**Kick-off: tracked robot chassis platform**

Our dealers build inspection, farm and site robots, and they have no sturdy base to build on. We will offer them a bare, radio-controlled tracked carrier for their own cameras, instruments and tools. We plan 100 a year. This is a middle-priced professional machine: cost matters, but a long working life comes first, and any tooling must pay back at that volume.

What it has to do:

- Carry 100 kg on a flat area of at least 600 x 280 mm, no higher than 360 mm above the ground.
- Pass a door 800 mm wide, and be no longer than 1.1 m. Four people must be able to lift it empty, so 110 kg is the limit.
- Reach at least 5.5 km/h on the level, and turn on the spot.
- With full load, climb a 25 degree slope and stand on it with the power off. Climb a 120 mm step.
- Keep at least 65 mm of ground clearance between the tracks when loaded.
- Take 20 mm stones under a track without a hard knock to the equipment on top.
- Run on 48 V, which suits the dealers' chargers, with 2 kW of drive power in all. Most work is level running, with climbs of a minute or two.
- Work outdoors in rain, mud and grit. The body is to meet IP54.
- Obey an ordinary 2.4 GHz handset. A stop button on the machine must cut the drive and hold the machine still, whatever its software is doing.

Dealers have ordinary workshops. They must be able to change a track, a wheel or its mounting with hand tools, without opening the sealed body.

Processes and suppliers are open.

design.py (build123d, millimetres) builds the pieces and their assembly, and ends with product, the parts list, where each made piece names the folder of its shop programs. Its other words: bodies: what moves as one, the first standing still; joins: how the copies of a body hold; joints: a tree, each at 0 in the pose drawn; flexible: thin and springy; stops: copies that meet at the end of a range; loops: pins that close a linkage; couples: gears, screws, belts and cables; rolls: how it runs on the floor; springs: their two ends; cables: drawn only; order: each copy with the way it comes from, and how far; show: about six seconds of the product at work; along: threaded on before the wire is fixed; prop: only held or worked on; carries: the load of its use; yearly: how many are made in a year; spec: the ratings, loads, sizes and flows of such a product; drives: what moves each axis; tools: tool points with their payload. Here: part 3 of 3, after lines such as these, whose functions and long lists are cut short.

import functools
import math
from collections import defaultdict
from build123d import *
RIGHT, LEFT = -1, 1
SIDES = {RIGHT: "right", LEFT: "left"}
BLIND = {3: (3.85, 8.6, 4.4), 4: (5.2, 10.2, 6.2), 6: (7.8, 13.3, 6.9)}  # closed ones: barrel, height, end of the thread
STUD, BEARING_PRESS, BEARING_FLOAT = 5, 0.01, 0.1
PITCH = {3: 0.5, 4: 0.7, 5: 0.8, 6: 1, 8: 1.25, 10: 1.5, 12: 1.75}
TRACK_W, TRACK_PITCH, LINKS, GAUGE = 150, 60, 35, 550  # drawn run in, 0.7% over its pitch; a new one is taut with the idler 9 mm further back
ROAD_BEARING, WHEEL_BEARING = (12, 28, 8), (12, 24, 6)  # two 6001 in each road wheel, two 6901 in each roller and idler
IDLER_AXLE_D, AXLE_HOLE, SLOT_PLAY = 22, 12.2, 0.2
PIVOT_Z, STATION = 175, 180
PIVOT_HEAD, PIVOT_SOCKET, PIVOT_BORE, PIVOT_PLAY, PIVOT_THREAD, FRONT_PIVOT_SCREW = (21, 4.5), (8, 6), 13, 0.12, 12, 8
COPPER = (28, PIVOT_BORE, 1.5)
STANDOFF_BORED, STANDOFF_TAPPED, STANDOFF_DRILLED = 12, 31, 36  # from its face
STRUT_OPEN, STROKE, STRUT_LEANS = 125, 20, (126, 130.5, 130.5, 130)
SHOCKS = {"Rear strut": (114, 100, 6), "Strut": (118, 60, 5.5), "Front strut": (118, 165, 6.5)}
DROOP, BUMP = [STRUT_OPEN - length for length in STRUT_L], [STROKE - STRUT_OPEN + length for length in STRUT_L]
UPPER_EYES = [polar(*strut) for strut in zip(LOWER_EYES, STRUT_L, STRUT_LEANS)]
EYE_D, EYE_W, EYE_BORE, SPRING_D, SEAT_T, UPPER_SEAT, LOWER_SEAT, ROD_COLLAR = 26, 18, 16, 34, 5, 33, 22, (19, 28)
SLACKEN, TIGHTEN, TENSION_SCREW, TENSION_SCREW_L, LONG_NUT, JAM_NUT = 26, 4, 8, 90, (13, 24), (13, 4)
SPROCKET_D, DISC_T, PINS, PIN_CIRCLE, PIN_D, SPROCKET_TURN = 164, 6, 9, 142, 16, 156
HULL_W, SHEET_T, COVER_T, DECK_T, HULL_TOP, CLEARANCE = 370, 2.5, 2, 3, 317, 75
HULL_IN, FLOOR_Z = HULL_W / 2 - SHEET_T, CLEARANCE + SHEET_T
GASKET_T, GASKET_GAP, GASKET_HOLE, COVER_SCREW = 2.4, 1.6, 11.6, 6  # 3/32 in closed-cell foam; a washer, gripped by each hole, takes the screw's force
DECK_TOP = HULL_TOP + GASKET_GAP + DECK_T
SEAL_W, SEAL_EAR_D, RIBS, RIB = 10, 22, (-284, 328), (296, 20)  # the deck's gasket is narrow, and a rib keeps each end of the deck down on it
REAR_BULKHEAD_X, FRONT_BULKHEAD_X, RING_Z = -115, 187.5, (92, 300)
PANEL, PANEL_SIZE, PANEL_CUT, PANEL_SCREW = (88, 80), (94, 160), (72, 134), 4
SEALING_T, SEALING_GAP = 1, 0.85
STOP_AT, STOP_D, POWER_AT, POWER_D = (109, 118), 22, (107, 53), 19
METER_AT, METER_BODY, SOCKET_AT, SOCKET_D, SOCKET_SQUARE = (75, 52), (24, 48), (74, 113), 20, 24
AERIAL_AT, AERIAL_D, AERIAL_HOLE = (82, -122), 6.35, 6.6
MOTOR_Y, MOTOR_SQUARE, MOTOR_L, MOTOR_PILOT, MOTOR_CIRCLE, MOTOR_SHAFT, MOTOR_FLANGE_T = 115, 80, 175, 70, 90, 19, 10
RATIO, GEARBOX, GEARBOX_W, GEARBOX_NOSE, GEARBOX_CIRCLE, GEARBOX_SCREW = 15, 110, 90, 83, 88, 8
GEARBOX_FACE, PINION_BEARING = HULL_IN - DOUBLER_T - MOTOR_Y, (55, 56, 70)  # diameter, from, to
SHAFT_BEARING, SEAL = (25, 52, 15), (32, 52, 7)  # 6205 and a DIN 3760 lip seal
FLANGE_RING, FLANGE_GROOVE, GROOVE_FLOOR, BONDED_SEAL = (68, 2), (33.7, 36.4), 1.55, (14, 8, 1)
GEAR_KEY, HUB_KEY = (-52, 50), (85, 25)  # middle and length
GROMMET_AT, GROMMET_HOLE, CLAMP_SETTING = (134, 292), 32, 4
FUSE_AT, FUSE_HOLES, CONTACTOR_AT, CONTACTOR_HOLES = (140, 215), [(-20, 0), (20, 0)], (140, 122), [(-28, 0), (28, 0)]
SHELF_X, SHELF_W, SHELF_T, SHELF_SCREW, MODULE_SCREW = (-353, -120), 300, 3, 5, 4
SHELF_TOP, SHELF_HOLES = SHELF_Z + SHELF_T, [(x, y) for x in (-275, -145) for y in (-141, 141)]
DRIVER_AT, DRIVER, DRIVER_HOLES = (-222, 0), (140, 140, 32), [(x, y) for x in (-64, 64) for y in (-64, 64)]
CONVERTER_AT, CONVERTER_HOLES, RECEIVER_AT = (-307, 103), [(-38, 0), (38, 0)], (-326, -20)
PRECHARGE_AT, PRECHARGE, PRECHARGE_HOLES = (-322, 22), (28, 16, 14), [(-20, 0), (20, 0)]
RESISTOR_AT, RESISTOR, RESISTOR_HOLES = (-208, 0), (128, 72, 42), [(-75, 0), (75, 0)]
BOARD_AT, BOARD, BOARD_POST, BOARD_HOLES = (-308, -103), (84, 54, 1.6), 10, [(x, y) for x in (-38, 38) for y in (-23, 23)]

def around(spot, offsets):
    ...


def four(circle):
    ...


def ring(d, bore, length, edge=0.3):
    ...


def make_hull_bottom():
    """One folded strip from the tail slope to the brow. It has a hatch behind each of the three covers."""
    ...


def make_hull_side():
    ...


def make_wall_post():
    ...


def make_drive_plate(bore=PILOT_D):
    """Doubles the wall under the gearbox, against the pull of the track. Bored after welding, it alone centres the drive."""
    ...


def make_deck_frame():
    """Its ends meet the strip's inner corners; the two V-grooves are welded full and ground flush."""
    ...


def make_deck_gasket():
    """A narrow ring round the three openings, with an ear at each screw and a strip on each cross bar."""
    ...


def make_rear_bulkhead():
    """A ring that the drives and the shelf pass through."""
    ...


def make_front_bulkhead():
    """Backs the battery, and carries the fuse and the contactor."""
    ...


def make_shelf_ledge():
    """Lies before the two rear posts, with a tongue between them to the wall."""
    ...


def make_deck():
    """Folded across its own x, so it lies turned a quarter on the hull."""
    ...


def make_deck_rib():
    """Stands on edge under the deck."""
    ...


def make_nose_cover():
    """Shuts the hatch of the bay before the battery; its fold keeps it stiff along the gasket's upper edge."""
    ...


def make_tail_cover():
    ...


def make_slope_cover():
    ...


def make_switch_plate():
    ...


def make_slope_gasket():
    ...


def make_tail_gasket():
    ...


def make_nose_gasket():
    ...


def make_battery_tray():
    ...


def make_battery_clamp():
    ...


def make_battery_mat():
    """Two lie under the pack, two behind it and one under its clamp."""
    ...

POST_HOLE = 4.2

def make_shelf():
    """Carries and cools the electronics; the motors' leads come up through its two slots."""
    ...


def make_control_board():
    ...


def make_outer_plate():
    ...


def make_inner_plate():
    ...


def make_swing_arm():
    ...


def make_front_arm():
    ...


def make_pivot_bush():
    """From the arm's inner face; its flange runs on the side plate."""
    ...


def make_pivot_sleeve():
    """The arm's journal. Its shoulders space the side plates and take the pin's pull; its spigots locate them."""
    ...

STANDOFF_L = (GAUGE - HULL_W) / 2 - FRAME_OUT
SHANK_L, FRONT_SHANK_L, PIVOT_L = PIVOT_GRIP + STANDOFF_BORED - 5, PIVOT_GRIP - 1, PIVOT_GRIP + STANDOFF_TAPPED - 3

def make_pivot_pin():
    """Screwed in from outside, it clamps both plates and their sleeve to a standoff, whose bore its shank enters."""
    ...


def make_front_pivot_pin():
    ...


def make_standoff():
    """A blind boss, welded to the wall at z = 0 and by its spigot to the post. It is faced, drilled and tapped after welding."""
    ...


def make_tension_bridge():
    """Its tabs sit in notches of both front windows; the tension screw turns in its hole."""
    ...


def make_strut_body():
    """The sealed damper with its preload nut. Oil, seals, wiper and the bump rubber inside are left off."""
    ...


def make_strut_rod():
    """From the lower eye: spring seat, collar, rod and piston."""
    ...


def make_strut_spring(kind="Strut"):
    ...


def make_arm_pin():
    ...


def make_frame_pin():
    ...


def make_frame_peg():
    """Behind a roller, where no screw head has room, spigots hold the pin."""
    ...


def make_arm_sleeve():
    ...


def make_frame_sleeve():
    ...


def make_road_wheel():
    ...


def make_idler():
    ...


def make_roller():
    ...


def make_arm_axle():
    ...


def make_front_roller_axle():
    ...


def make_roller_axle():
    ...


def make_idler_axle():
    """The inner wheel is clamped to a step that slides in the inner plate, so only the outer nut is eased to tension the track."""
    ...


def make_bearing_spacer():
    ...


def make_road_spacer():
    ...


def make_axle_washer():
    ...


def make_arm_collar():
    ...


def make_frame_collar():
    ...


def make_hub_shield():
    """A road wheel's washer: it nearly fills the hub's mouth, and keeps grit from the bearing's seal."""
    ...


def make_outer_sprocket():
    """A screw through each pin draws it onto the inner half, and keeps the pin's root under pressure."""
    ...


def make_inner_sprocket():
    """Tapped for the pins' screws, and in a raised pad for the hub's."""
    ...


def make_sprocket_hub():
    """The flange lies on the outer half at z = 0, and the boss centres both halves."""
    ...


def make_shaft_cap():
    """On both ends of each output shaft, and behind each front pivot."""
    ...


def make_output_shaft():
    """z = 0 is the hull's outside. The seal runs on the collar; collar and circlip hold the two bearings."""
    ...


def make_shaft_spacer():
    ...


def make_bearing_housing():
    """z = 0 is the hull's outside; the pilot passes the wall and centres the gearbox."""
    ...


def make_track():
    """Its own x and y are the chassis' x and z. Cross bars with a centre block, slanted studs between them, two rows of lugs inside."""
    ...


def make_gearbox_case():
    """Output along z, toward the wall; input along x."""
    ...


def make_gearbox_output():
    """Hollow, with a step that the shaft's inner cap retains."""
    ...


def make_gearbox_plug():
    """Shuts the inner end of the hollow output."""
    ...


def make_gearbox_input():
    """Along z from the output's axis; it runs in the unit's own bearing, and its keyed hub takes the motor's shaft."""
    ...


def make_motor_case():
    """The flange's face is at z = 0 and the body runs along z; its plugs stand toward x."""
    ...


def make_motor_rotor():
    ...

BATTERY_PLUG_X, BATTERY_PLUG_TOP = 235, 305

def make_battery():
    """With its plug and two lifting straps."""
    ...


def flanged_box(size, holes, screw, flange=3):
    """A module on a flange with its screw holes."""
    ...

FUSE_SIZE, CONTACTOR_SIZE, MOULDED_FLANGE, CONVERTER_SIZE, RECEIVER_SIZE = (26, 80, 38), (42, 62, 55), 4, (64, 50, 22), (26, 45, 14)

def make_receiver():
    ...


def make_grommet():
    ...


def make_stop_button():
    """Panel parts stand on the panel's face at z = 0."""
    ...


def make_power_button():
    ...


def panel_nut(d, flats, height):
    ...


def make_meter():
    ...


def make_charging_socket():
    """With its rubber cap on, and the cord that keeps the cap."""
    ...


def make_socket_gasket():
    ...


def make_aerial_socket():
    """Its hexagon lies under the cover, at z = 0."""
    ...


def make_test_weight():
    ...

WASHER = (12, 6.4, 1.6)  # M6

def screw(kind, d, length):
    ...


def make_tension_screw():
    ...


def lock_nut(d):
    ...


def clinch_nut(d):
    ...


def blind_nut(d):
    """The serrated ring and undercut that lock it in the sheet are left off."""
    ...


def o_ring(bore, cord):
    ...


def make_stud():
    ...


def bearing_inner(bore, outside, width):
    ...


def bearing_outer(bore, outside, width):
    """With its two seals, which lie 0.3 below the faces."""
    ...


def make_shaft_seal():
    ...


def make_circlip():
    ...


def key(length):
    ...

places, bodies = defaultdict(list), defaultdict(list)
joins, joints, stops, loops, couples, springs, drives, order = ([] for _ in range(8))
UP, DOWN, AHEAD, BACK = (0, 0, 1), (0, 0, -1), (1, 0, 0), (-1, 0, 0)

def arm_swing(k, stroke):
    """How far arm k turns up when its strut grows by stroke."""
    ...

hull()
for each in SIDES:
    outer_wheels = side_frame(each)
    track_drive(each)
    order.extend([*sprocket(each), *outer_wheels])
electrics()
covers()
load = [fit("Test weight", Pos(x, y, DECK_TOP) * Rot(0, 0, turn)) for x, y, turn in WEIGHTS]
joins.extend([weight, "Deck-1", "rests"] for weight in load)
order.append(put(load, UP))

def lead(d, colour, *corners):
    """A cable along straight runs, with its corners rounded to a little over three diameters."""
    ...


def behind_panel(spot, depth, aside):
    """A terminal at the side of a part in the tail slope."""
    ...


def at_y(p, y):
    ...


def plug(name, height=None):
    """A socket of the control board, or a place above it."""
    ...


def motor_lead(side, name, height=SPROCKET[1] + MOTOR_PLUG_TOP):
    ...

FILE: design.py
def wiring():
    """The harness runs along the left wall and is tied off at both grommets; the panel's leads are long enough to lift its cover."""
    front, rear, top = DRIVER_AT[0] + DRIVER[0] / 2, DRIVER_AT[0] - DRIVER[0] / 2, SHELF_TOP + DRIVER[2]
    converter_back, converter_top = CONVERTER_AT[0] - CONVERTER_SIZE[0] / 2, SHELF_TOP + CONVERTER_SIZE[2]
    fuse_top, fuse_foot = (FUSE_AT[1] + way * FUSE_SIZE[1] / 2 for way in (1, -1))
    fuse_face, contactor_face, receiver_top = FRONT_BULKHEAD_X - FUSE_SIZE[2], FRONT_BULKHEAD_X - CONTACTOR_SIZE[2], SHELF_TOP + RECEIVER_SIZE[2]
    plus, minus, charging, coil, branch = around(GROMMET_AT, [(5, -5), (-6, 3), (4, 7), (-3, 10), (10, 1)])
    power_in, power_out = (behind_panel(POWER_AT, depth, -8.5) for depth in (22, 30))
    charge, meter = behind_panel(SOCKET_AT, 29, -SOCKET_D / 2), behind_panel(METER_AT, 12, -METER_BODY[1] / 2)
    precharge_top, resistor_top, under_rib = SHELF_TOP + PRECHARGE[2], FLOOR_Z + RESISTOR[2], DECK_TOP - DECK_T - RIB[1] - 8
    stop, aerial = behind_panel(STOP_AT, 35, 10), behind_panel(AERIAL_AT, 17, 3)
    cables = [
        lead(8, "red", (BATTERY_PLUG_X, *plus), (160, *plus), (160, plus[0], fuse_top)),  # battery plus to the 125 A fuse, 16 mm2
        lead(8, "red", (160, plus[0], fuse_foot), (160, plus[0], CONTACTOR_AT[1] + CONTACTOR_SIZE[1] / 2)),  # fuse to contactor
        lead(8, "red", (contactor_face, plus[0], 135), (85, plus[0], 135), (85, *plus), (front - 13, *plus), (front - 13, 30, plus[1]), (front - 13, 30, top)),  # contactor to driver
        lead(8, "black", (BATTERY_PLUG_X, *minus), (front - 26, *minus), (front - 26, -30, minus[1]), (front - 26, -30, top)),  # battery minus to driver
        lead(2.5, "red", (fuse_face, branch[0], 200), (128, branch[0], 200), (128, *branch), (-290, *branch), (-340, 154, 266), at_y(power_in, 154), power_in),  # 5 A fuse to power button
        lead(2.5, "red", power_out, at_y(power_out, 116), (-360, 116, 236), (converter_back, 116, 236)),  # power button to converter
        lead(2.5, "red", (-316, 90, converter_top), (-316, 90, 262), (-330, PRECHARGE_AT[1], 262), (-330, PRECHARGE_AT[1], precharge_top)),  # converter's input to the precharge resistor
        lead(2.5, "red", (-314, PRECHARGE_AT[1], precharge_top), (-314, PRECHARGE_AT[1], 252), (rear, PRECHARGE_AT[1], 252)),  # and on to the driver's plus post
        lead(6, "white", (-160, 20, resistor_top), (-160, 20, 145), (-108, 45, 185), (-108, 45, 250), (front, 45, 250)),  # brake resistor and its thermostat to the chopper, four cores
        lead(2.5, "black", (rear, 45, 240), (-355, 45, 240), (-355, 88, 240), (converter_back, 88, 240)),  # converter's return to the driver's minus post
        lead(3, "black", meter, at_y(meter, 103), (-326, 103, meter.Z), (-326, 103, converter_top)),  # meter, two cores, across the converter's input
        lead(5, "orange", (BATTERY_PLUG_X, *charging), (120, *charging), (120, charging[0], 245), (fuse_face, charging[0], 245)),  # charge port to the 10 A fuse, two cores
        lead(5, "orange", (fuse_face, charging[0], 225), (105, charging[0], 225), (105, *charging), (-240, *charging), at_y(charge, charging[0]), charge),  # and on to the charging socket
        lead(4, "yellow", (-287, 90, converter_top), (-287, 90, 270), plug("supply", 270), plug("supply")),  # 12 V to the board, two cores
        lead(4, "yellow", stop, at_y(stop, -165), (-355, -165, 262), plug("stop", 262), plug("stop")),  # stop loop, two cores
        lead(4, "blue", plug("contactor"), plug("contactor", under_rib), (-260, -60, under_rib), (-240, *coil), (40, *coil), (100, 121, coil[1]), (100, 121, 110), (contactor_face, 121, 110)),  # coil, two cores
        lead(4, "blue", motor_lead(LEFT, "brake"), motor_lead(LEFT, "brake", 280), (-250, -100, 280), plug("left brake", 280), plug("left brake")),  # two cores
        lead(4, "blue", motor_lead(RIGHT, "brake"), motor_lead(RIGHT, "brake", 266), plug("right brake", 266), plug("right brake")),  # two cores
        lead(3, "grey", plug("driver"), plug("driver", 277), (-272, -45, 277), (-272, -45, top)),  # serial line, three cores
        lead(3, "grey", plug("receiver"), plug("receiver", 262), (RECEIVER_AT[0], -35, 262), (RECEIVER_AT[0], -35, receiver_top)),  # 5 V and two channels, four cores
        lead(2, "black", (RECEIVER_AT[0], -5, receiver_top), (RECEIVER_AT[0], -5, 274), (-352, 85, 274), at_y(aerial, 108), aerial),  # coaxial
    ]
    for side in SIDES:
        for name, d, colour in (("power", 10, "orange"), ("hall", 5, "grey")):  # three phases of 4 mm2; seven shielded cores for the Hall sensors and the thermistor
            bend = motor_lead(side, name, 246)
            cables.append(lead(d, colour, motor_lead(side, name), bend, (bend[0], side * DRIVER[1] / 2, bend[2])))
    return cables


def copies(piece, shape):
    return [place * shape for place in places[piece]]


if __name__ == "__main__":
    assembly = Compound(children=[
        *copies("Track", make_track()),  # Track
        *copies("Hull bottom", make_hull_bottom()),  # Hull bottom
        *copies("Hull side", make_hull_side()),  # Hull side
        *copies("Wall post", make_wall_post()),  # Wall post
        *copies("Drive plate", make_drive_plate()),  # Drive plate
        *copies("Deck frame", make_deck_frame()),  # Deck frame

        *copies("Rear bulkhead", make_rear_bulkhead()),  # Rear bulkhead
        *copies("Front bulkhead", make_front_bulkhead()),  # Front bulkhead
        *copies("Shelf ledge", make_shelf_ledge()),  # Shelf ledge
        *copies("Battery tray", make_battery_tray()),  # Battery tray
        *copies("Deck", make_deck()),  # Deck
        *copies("Deck rib", make_deck_rib()),  # Deck rib
        *copies("Nose cover", make_nose_cover()),  # Nose cover
        *copies("Tail cover", make_tail_cover()),  # Tail cover
        *copies("Slope cover", make_slope_cover()),  # Slope cover
        *copies("Switch plate", make_switch_plate()),  # Switch plate
        *copies("Deck gasket", make_deck_gasket()),  # Deck gasket
        *copies("Slope gasket", make_slope_gasket()),  # Slope gasket
        *copies("Tail gasket", make_tail_gasket()),  # Tail gasket
        *copies("Nose gasket", make_nose_gasket()),  # Nose gasket
        *copies("Battery mat", make_battery_mat()),  # Battery mat
        *copies("Battery clamp", make_battery_clamp()),  # Battery clamp
        *copies("Shelf", make_shelf()),  # Shelf
        *copies("Control board", make_control_board()),  # Control board
        *copies("Outer plate", make_outer_plate()),  # Outer plate
        *copies("Inner plate", make_inner_plate()),  # Inner plate
        *copies("Swing arm", make_swing_arm()),  # Swing arm
        *copies("Front arm", make_front_arm()),  # Front arm
        *copies("Pivot bush", make_pivot_bush()),  # Pivot bush
        *copies("Pivot sleeve", make_pivot_sleeve()),  # Pivot sleeve
        *copies("Pivot pin", make_pivot_pin()),  # Pivot pin
        *copies("Front pivot pin", make_front_pivot_pin()),  # Front pivot pin
        *copies("Standoff", make_standoff()),  # Standoff
        *copies("Tension bridge", make_tension_bridge()),  # Tension bridge
        *copies("Strut body", make_strut_body()),  # Strut body
        *copies("Strut rod", make_strut_rod()),  # Strut rod
        *copies("Strut spring", make_strut_spring()),  # Strut spring
        *copies("Rear strut body", make_strut_body()),  # Rear strut body
        *copies("Rear strut rod", make_strut_rod()),  # Rear strut rod
        *copies("Rear strut spring", make_strut_spring("Rear strut")),  # Rear strut spring
        *copies("Front strut body", make_strut_body()),  # Front strut body
        *copies("Front strut rod", make_strut_rod()),  # Front strut rod
        *copies("Front strut spring", make_strut_spring("Front strut")),  # Front strut spring
        *copies("Arm pin", make_arm_pin()),  # Arm pin
        *copies("Frame pin", make_frame_pin()),  # Frame pin
        *copies("Frame peg", make_frame_peg()),  # Frame peg
        *copies("Arm sleeve", make_arm_sleeve()),  # Arm sleeve
        *copies("Frame sleeve", make_frame_sleeve()),  # Frame sleeve
        *copies("Road wheel", make_road_wheel()),  # Road wheel
        *copies("Idler", make_idler()),  # Idler
        *copies("Roller", make_roller()),  # Roller
        *copies("Arm axle", make_arm_axle()),  # Arm axle
        *copies("Front roller axle", make_front_roller_axle()),  # Front roller axle
        *copies("Roller axle", make_roller_axle()),  # Roller axle
        *copies("Idler axle", make_idler_axle()),  # Idler axle
        *copies("Bearing spacer", make_bearing_spacer()),  # Bearing spacer
        *copies("Road spacer", make_road_spacer()),  # Road spacer
        *copies("Axle washer", make_axle_washer()),  # Axle washer
        *copies("Hub shield", make_hub_shield()),  # Hub shield
        *copies("Arm collar", make_arm_collar()),  # Arm collar
        *copies("Frame collar", make_frame_collar()),  # Frame collar
        *copies("Outer sprocket", make_outer_sprocket()),  # Outer sprocket
        *copies("Inner sprocket", make_inner_sprocket()),  # Inner sprocket
        *copies("Sprocket hub", make_sprocket_hub()),  # Sprocket hub
        *copies("Shaft cap", make_shaft_cap()),  # Shaft cap
        *copies("Output shaft", make_output_shaft()),  # Output shaft
        *copies("Shaft spacer", make_shaft_spacer()),  # Shaft spacer
        *copies("Bearing housing", make_bearing_housing()),  # Bearing housing
        *copies("Motor case", make_motor_case()),  # Motor case
        *copies("Motor rotor", make_motor_rotor()),  # Motor rotor
        *copies("Gearbox case", make_gearbox_case()),  # Gearbox case
        *copies("Gearbox output", make_gearbox_output()),  # Gearbox output
        *copies("Gearbox input", make_gearbox_input()),  # Gearbox input
        *copies("Gearbox plug", make_gearbox_plug()),  # Gearbox plug
        *copies("Battery", make_battery()),  # Battery
        *copies("Motor driver", flanged_box(DRIVER, DRIVER_HOLES, MODULE_SCREW)),  # Motor driver
        *copies("Converter", flanged_box(CONVERTER_SIZE, CONVERTER_HOLES, MODULE_SCREW)),  # Converter
        *copies("Precharge resistor", flanged_box(PRECHARGE, PRECHARGE_HOLES, MODULE_SCREW)),  # Precharge resistor
        *copies("Brake resistor", flanged_box(RESISTOR, RESISTOR_HOLES, STUD)),  # Brake resistor
        *copies("Receiver", make_receiver()),  # Receiver
        *copies("Fuse holder", flanged_box(FUSE_SIZE, FUSE_HOLES, STUD, MOULDED_FLANGE)),  # Fuse holder
        *copies("Contactor", flanged_box(CONTACTOR_SIZE, CONTACTOR_HOLES, STUD, MOULDED_FLANGE)),  # Contactor
        *copies("Grommet", make_grommet()),  # Grommet
        *copies("Stop button", make_stop_button()),  # Stop button
        *copies("Stop button nut", panel_nut(STOP_D, 25, 4)),  # Stop button nut
        *copies("Power button", make_power_button()),  # Power button
        *copies("Power button nut", panel_nut(POWER_D, 22, 3)),  # Power button nut
        *copies("Battery meter", make_meter()),  # Battery meter
        *copies("Charging socket", make_charging_socket()),  # Charging socket
        *copies("Aerial socket", make_aerial_socket()),  # Aerial socket
        *copies("Aerial nut", panel_nut(AERIAL_D, 8, 2)),  # Aerial nut
        *copies("Stop button seal", ring(STOP_D + 4, STOP_D, SEALING_T, 0)),  # Stop button seal
        *copies("Power button seal", ring(POWER_D + 3, POWER_D, SEALING_T, 0)),  # Power button seal
        *copies("Charging socket seal", make_socket_gasket()),  # Charging socket seal
        *copies("Aerial seal", ring(AERIAL_D + 3, AERIAL_D, SEALING_T, 0)),  # Aerial seal
        *copies("Cover nut", blind_nut(COVER_SCREW)),  # Cover nut
        *copies("Payload nut", blind_nut(COVER_SCREW)),  # Payload nut
        *copies("Panel nut", blind_nut(PANEL_SCREW)),  # Panel nut
        *copies("Socket nut", blind_nut(3)),  # Socket nut
        *copies("Clamp nut", clinch_nut(COVER_SCREW)),  # Clamp nut
        *copies("Module nut", clinch_nut(MODULE_SCREW)),  # Module nut
        *copies("Tension nut", panel_nut(TENSION_SCREW, *JAM_NUT)),  # Tension nut
        *copies("Long nut", panel_nut(TENSION_SCREW, *LONG_NUT)),  # Long nut
        *copies("Flange ring", o_ring(*FLANGE_RING)),  # Flange ring
        *copies("Bonded seal", ring(*BONDED_SEAL, 0)),  # Bonded seal
        *copies("Stud", make_stud()),  # Stud
        *copies("Test weight", make_test_weight()),  # Test weight
        *copies("Wheel bearing inner ring", bearing_inner(*WHEEL_BEARING)),  # Wheel bearing inner ring
        *copies("Wheel bearing outer ring", bearing_outer(*WHEEL_BEARING)),  # Wheel bearing outer ring
        *copies("Road bearing inner ring", bearing_inner(*ROAD_BEARING)),  # Road bearing inner ring
        *copies("Road bearing outer ring", bearing_outer(*ROAD_BEARING)),  # Road bearing outer ring
        *copies("Shaft bearing inner ring", bearing_inner(*SHAFT_BEARING)),  # Shaft bearing inner ring
        *copies("Shaft bearing outer ring", bearing_outer(*SHAFT_BEARING)),  # Shaft bearing outer ring
        *copies("Shaft seal", make_shaft_seal()),  # Shaft seal
        *copies("Circlip", make_circlip()),  # Circlip
        *copies("Gearbox key", key(GEAR_KEY[1])),  # Gearbox key
        *copies("Hub key", key(HUB_KEY[1])),  # Hub key
        *copies("Pivot washer", ring(*COPPER, 0)),  # Pivot washer
        *copies("Tension screw", make_tension_screw()),  # Tension screw
        *copies("Board post", ring(POST_HOLE, 3, BOARD_POST, 0)),  # Board post
        *copies("Axle nut", lock_nut(10)),  # Axle nut
        *copies("Stud nut", lock_nut(5)),  # Stud nut
        *copies("Gasket stop", ring(*WASHER, 0)),  # Gasket stop
        *copies("Nose washer", ring(*WASHER, 0)),  # Nose washer
        *copies("Strut screw", screw("cap", 10, 16)),  # Strut screw
        *copies("Front pivot screw", screw("sunk", 8, 20)),  # Front pivot screw
        *copies("Motor screw", screw("cap", 6, 20)),  # Motor screw
        *copies("Housing screw", screw("cap", 8, 35)),  # Housing screw
        *copies("Hub screw", screw("button", 8, 30)),  # Hub screw
        *copies("Pin screw", screw("button", 6, 50)),  # Pin screw
        *copies("Cap screw", screw("sunk", 8, 20)),  # Cap screw
        *copies("Cover screw", screw("button", 6, 12)),  # Cover screw
        *copies("Nose screw", screw("button", 6, 12)),  # Nose screw
        *copies("Clamp screw", screw("button", 6, 10)),  # Clamp screw
        *copies("Panel screw", screw("button", 4, 8)),  # Panel screw
        *copies("Shelf screw", screw("button", 5, 10)),  # Shelf screw
        *copies("Socket screw", screw("button", 3, 8)),  # Socket screw
        *copies("Board screw", screw("button", 3, 8)),  # Board screw
    ])


def made(name, material, finish, **more):
    return {name: {"folder": name.lower().replace(" ", "_"), "material": material, "finish": finish} | more}


def thread(d, start, end, pitch=None, male=False):
    return {"male": male, "d": d, "pitch": pitch or PITCH[d], "from": list(start), "to": list(end)}


def shock_absorber(kind):
    rate = SHOCKS[kind][1]
    name = f"sealed oil-damped coil-over shock absorber, {STRUT_OPEN} mm between polymer-bushed {EYE_BORE} mm eyes, stroke {STROKE} mm, spring {rate} N/mm preloaded 1 mm, with wiper and bump rubber"
    parts = (("body", "aluminium", ANODISED, 110), ("rod", "steel", "chrome", 100), ("spring", "spring steel", BLACK, 150))
    return {f"{kind} {part}": {"bought": name, "material": material, "finish": finish, "grams": grams} for part, material, finish, grams in parts}


def closed_nut(d, grams):
    return {"bought": f"blind self-clinching nut M{d}", "material": "steel", "finish": ZINC, "grams": grams, "threads": [thread(d, (0, 0, -0.9), (0, 0, BLIND[d][2]))]}


S235, C45, FREE_CUTTING, EPDM = "mild steel S235", "steel C45", "free-cutting steel 11SMnPb30", "rubber EPDM"
AL6061, AL5052, POM, FOAM = "aluminium 6061-T6", "aluminium 5052-H32", "acetal (POM)", "foam"
BLACK, WHITE, ZINC, STAINLESS, BLACK_ZINC, ANODISED, RUBBER = "#1c1d21 paint", "#e9ecf2 paint", "zinc steel", "stainless steel", "black zinc", "black anodised", "black rubber"
MOTOR = "brushless motor 48 V 1000 W 3000 rpm, 80 mm flange, with Hall sensors, winding thermistor and 12 V spring-applied brake of 4 N m"
REDUCER = "right-angle hypoid gearbox 15:1, 130 N m, hollow output 25 mm"


RUN_UP = 5 * TRACK_PITCH


def drive_to(distance, raised=None):
    turned = 360 * distance / (PINS * TRACK_PITCH)
    arms = {f"{name} arm {k + 1}": 0.9 * arm_swing(k, -bump) * (k == raised) for name in SIDES.values() for k, bump in enumerate(BUMP)}
    return {"roll": distance, "right drive": turned, "left drive": turned} | arms


product = {
    "name": "Tracked robot chassis",
    "yearly": 100,
    "pieces": {
        **made("Hull bottom", S235, BLACK),
        **made("Hull side", S235, BLACK),
        **made("Wall post", S235, BLACK),
        **made("Drive plate", S235, BLACK),
        **made("Deck frame", S235, BLACK),
        **made("Rear bulkhead", S235, BLACK),
        **made("Front bulkhead", S235, BLACK),
        **made("Shelf ledge", S235, BLACK),
        **made("Battery tray", S235, BLACK),
        **made("Deck", AL5052, BLACK),
        **made("Deck rib", AL5052, BLACK),
        **made("Nose cover", AL5052, BLACK),
        **made("Tail cover", S235, BLACK),
        **made("Slope cover", S235, BLACK),
        **made("Switch plate", S235, BLACK),
        **made("Deck gasket", FOAM, RUBBER),
        **made("Slope gasket", FOAM, RUBBER),
        **made("Tail gasket", FOAM, RUBBER),
        **made("Nose gasket", FOAM, RUBBER),
        **made("Battery mat", EPDM, RUBBER),
        **made("Battery clamp", S235, ZINC),
        **made("Shelf", AL5052, "aluminium"),
        **made("Control board", "FR4", "green plastic"),
        **made("Outer plate", AL6061, WHITE),
        **made("Inner plate", AL6061, WHITE),
        **made("Swing arm", AL6061, WHITE),
        **made("Front arm", AL6061, WHITE),
        **made("Pivot bush", "phosphor bronze", "bronze"),
        **made("Pivot sleeve", C45, BLACK_ZINC),
        **made("Pivot pin", C45, BLACK_ZINC, threads=[thread(PIVOT_THREAD, (0, 0, -PIVOT_L), (0, 0, -SHANK_L - 3), male=True)]),
        **made("Front pivot pin", C45, BLACK_ZINC),
        **made("Standoff", S235, BLACK, threads=[thread(PIVOT_THREAD, (0, 0, STANDOFF_L - STANDOFF_BORED), (0, 0, STANDOFF_L - STANDOFF_TAPPED))]),
        **made("Tension bridge", S235, BLACK_ZINC),
        **made("Arm pin", FREE_CUTTING, BLACK_ZINC),
        **made("Frame pin", FREE_CUTTING, BLACK_ZINC),
        **made("Frame peg", FREE_CUTTING, BLACK_ZINC),
        **made("Arm sleeve", POM, "black plastic"),
        **made("Frame sleeve", POM, "black plastic"),
        **made("Road wheel", AL6061, "aluminium"),
        **made("Idler", AL6061, "aluminium", inside=ANODISED),
        **made("Roller", AL6061, ANODISED),
        **made("Arm axle", C45, ZINC),
        **made("Front roller axle", C45, ZINC),
        **made("Roller axle", C45, ZINC),
        **made("Idler axle", C45, ZINC, threads=[thread(TENSION_SCREW, (-IDLER_AXLE_D / 2, 0, 0), (IDLER_AXLE_D / 2, 0, 0))]),
        **made("Bearing spacer", FREE_CUTTING, ZINC),
        **made("Road spacer", FREE_CUTTING, ZINC),
        **made("Axle washer", FREE_CUTTING, ZINC),
        **made("Hub shield", FREE_CUTTING, ZINC),
        **made("Arm collar", FREE_CUTTING, ZINC),
        **made("Frame collar", FREE_CUTTING, ZINC),
        **made("Outer sprocket", AL6061, ANODISED),
        **made("Inner sprocket", AL6061, ANODISED),
        **made("Sprocket hub", C45, BLACK_ZINC),
        **made("Shaft cap", FREE_CUTTING, BLACK_ZINC),
        **made("Output shaft", C45, BLACK_ZINC),
        **made("Shaft spacer", FREE_CUTTING, ZINC),
        **made("Bearing housing", AL6061, ANODISED),
        "Track": {"bought": "rubber track 150 x 60 x 35 with aramid cord", "material": "rubber", "finish": "#303236 rubber", "grams": 5600},
        **shock_absorber("Rear strut"),
        **shock_absorber("Strut"),
        **shock_absorber("Front strut"),
        "Motor case": {"bought": MOTOR, "material": "aluminium", "finish": BLACK, "grams": 2900},
        "Motor rotor": {"bought": MOTOR, "material": "steel", "finish": "steel", "grams": 1000},
        "Gearbox case": {"bought": REDUCER, "material": "aluminium", "finish": "grey paint", "grams": 2200, "threads": [
            *(thread(GEARBOX_SCREW, (*spot, GEARBOX_FACE), (*spot, GEARBOX_FACE - 18)) for spot in four(GEARBOX_CIRCLE)),
            *(thread(6, (GEARBOX_NOSE, *spot), (GEARBOX_NOSE - 15, *spot)) for spot in four(MOTOR_CIRCLE))]},
        "Gearbox output": {"bought": REDUCER, "material": "steel", "finish": "steel", "grams": 1100},
        "Gearbox input": {"bought": REDUCER, "material": "steel", "finish": "steel", "grams": 300},
        "Gearbox plug": {"bought": "blanking plug 40 mm", "material": "LDPE", "finish": "black plastic", "grams": 4},
        "Battery": {"bought": "lithium battery pack 48 V 25 Ah of high-drain cells, with 150 A protection board, thermistor and lifting straps", "material": "ABS", "finish": "blue plastic", "grams": 7500},
        "Motor driver": {"bought": "two-channel brushless motor driver 10 to 60 V, 2 x 60 A, with brake chopper and motor temperature inputs", "material": "aluminium", "finish": "dark grey paint", "grams": 550},
        "Converter": {"bought": "DC converter 48 V to 12 V 5 A", "material": "aluminium", "finish": "aluminium", "grams": 120},
        "Precharge resistor": {"bought": "precharge resistor 47 ohm 25 W with series diode", "material": "aluminium", "finish": "aluminium", "grams": 20},
        "Brake resistor": {"bought": "aluminium-housed brake resistor 3 ohm 300 W with thermostat", "material": "aluminium", "finish": "aluminium", "grams": 600},
        "Receiver": {"bought": "radio receiver 2.4 GHz 5 V with fail-safe", "material": "ABS", "finish": "black plastic", "grams": 15},
        "Fuse holder": {"bought": "fuse holder 58 V with a 125 A main, a 5 A branch and a 10 A charging fuse", "material": "PA6", "finish": "black plastic", "grams": 90},
        "Contactor": {"bought": "DC contactor 150 A, 12 V coil", "material": "PA6", "finish": "black plastic", "grams": 320},
        "Grommet": {"bought": "rubber grommet 32 x 2.5", "material": "rubber", "finish": RUBBER, "grams": 4},
        "Stop button": {"bought": "emergency stop switch 22 mm, 1 NC, 5 A", "material": "PA6", "finish": "red plastic", "grams": 35, "threads": [thread(STOP_D, (0, 0, 0), (0, 0, -14), 1, True)]},
        "Stop button nut": {"bought": "panel nut M22x1", "material": "PA6", "finish": "black plastic", "grams": 2, "threads": [thread(STOP_D, (0, 0, 0), (0, 0, 4), 1)]},
        "Power button": {"bought": "latching push switch 19 mm, 5 A", "material": "stainless steel", "finish": "stainless steel", "grams": 20, "threads": [thread(POWER_D, (0, 0, 0), (0, 0, -14), 1, True)]},
        "Power button nut": {"bought": "panel nut M19x1", "material": "brass", "finish": "nickel", "grams": 3, "threads": [thread(POWER_D, (0, 0, 0), (0, 0, 3), 1)]},
        "Battery meter": {"bought": "battery meter 48 V", "material": "ABS", "finish": "black plastic", "grams": 20},
        "Charging socket": {"bought": "flanged charging socket 20 mm, 2 poles, 10 A, with cap", "material": "PA6", "finish": "black plastic", "grams": 30},
        "Aerial socket": {"bought": "SMA bulkhead socket", "material": "brass", "finish": "brass", "grams": 4, "threads": [thread(AERIAL_D, (0, 0, 0), (0, 0, 13), 0.706, True)]},
        "Aerial nut": {"bought": "SMA nut 1/4-36", "material": "brass", "finish": "brass", "grams": 0.4, "threads": [thread(AERIAL_D, (0, 0, 0), (0, 0, 2), 0.706)]},
        "Stop button seal": {"bought": "sealing washer 22 x 26 x 1", "material": EPDM, "finish": RUBBER, "grams": 0.2},
        "Power button seal": {"bought": "sealing washer 19 x 22 x 1", "material": EPDM, "finish": RUBBER, "grams": 0.12},
        "Charging socket seal": {"bought": "flange gasket for a 20 mm socket", "material": EPDM, "finish": RUBBER, "grams": 0.8},
        "Aerial seal": {"bought": "SMA sealing washer", "material": EPDM, "finish": RUBBER, "grams": 0.05},
        "Cover nut": closed_nut(COVER_SCREW, 4),
        "Payload nut": closed_nut(COVER_SCREW, 4),
        "Panel nut": closed_nut(PANEL_SCREW, 1.5),
        "Socket nut": closed_nut(3, 0.7),
        "Clamp nut": {"bought": "CLINCH M6"},
        "Module nut": {"bought": "CLINCH M4"},
        "Tension nut": {"bought": "ISO4035 M8"},
        "Long nut": {"bought": "long nut DIN 6334 M8x24", "material": "steel", "finish": ZINC, "grams": 19, "threads": [thread(TENSION_SCREW, (0, 0, 0), (0, 0, LONG_NUT[1]))]},
        "Flange ring": {"bought": "ORING 68x2"},
        "Bonded seal": {"bought": "bonded sealing washer M8, steel ring with NBR lip", "material": "steel", "finish": ZINC, "grams": 0.7},
        "Stud": {"bought": "STUD M5x16"},
        "Test weight": {"bought": "cast iron test weight 25 kg", "material": "cast iron", "finish": "#232428 paint", "grams": 25000, "prop": True},
        "Wheel bearing inner ring": {"bought": "BEARING 6901"},
        "Wheel bearing outer ring": {"bought": "BEARING 6901"},
        "Road bearing inner ring": {"bought": "BEARING 6001"},
        "Road bearing outer ring": {"bought": "BEARING 6001"},
        "Shaft bearing inner ring": {"bought": "BEARING 6205"},
        "Shaft bearing outer ring": {"bought": "BEARING 6205"},
        "Shaft seal": {"bought": "radial shaft seal DIN 3760 32x52x7", "material": "rubber NBR", "finish": RUBBER, "grams": 12},
        "Circlip": {"bought": "circlip DIN 471 25x1.2", "material": "spring steel", "finish": BLACK_ZINC, "grams": 2, "flexible": True},
        "Gearbox key": {"bought": "parallel key DIN 6885 A 8x7x50", "material": "steel", "finish": "steel", "grams": 21},
        "Hub key": {"bought": "parallel key DIN 6885 A 8x7x25", "material": "steel", "finish": "steel", "grams": 10},
        "Pivot washer": {"bought": "copper washer 13 x 28 x 1.5", "material": "copper", "finish": "copper", "grams": 6.5},
        "Tension screw": {"bought": "ISO4017 M8x90"},
        "Board post": {"bought": "STANDOFF M3x10"},
        "Axle nut": {"bought": "ISO7040 M10"},
        "Stud nut": {"bought": "ISO7040 M5"},
        "Gasket stop": {"bought": "ISO7089 M6"},
        "Nose washer": {"bought": "ISO7089 M6"},
        "Strut screw": {"bought": "ISO4762 M10x16", "finish": BLACK_ZINC},
        "Front pivot screw": {"bought": "ISO10642 M8x20", "finish": BLACK_ZINC},
        "Motor screw": {"bought": "ISO4762 M6x20", "finish": STAINLESS},
        "Housing screw": {"bought": "ISO4762 M8x35", "finish": BLACK_ZINC},
        "Hub screw": {"bought": "ISO7380 M8x30", "finish": STAINLESS},
        "Pin screw": {"bought": "ISO7380 M6x50", "finish": STAINLESS},
        "Cap screw": {"bought": "ISO10642 M8x20", "finish": BLACK_ZINC},
        "Cover screw": {"bought": "ISO7380 M6x12", "finish": STAINLESS},
        "Nose screw": {"bought": "ISO7380 M6x12", "finish": STAINLESS},
        "Clamp screw": {"bought": "ISO7380 M6x10", "finish": STAINLESS},
        "Panel screw": {"bought": "ISO7380 M4x8", "finish": STAINLESS},
        "Shelf screw": {"bought": "ISO7380 M5x10", "finish": STAINLESS},
        "Socket screw": {"bought": "ISO7380 M3x8", "finish": STAINLESS},
        "Board screw": {"bought": "ISO7380 M3x8", "finish": STAINLESS},
    },
    "bodies": dict(bodies),
    "joins": joins,
    "joints": joints,
    "stops": stops,
    "loops": loops,
    "couples": couples,
    "springs": springs,
    "drives": drives,
    "rolls": {"along": list(AHEAD), "wheels": []},
    "tools": [{"on": "Deck-1", "at": [0, 0, DECK_TOP], "payload_kg": 100}],
    "carries": [{"on": ["Deck-1"], "newtons": 981}],
    # 48 V, 50 A rated and 120 A peak: battery (150 A), 125 A fuse, 150 A contactor, driver; its two 60 A channels feed the motors, read their Hall sensors, and derate by their thermistors.
    # 56 V, 19 A in pulses: the driver's chopper dumps into the brake resistor what a full pack or an open contactor can't take, and slows the descent if its thermostat opens.
    # 48 V, 2 A: 5 A fuse, power button, converter, meter and, through the precharge resistor, the driver; with the button off all is dead. The charging socket goes through a 10 A fuse to the pack's own charge port.
    # 12 V, 2.2 A of the converter's 5, behind a 3 A fuse: the control board, and through the stop button the contactor's coil (0.4 A, Q1) and both brakes (0.9 A each, Q2 and Q3).
    # 5 V, 0.1 A from the board: its controller and the receiver. The board commands the driver over a serial line.
    "cables": wiring(),
    "order": order,
    "show": [*({"move": drive_to(RUN_UP + STATION * step, arm), "seconds": 0.7, "steady": True} for step, arm in enumerate((3, 2, 1, 0, None))), {"move": drive_to(0), "seconds": 2.5}],
    "spec": {"size": [960, 700, None], "grams": 90000, "volts": 48, "watts": 2000, "ip": 54,
             "loads": [{"joint": "right drive", "newton_metres": 100}]},
}
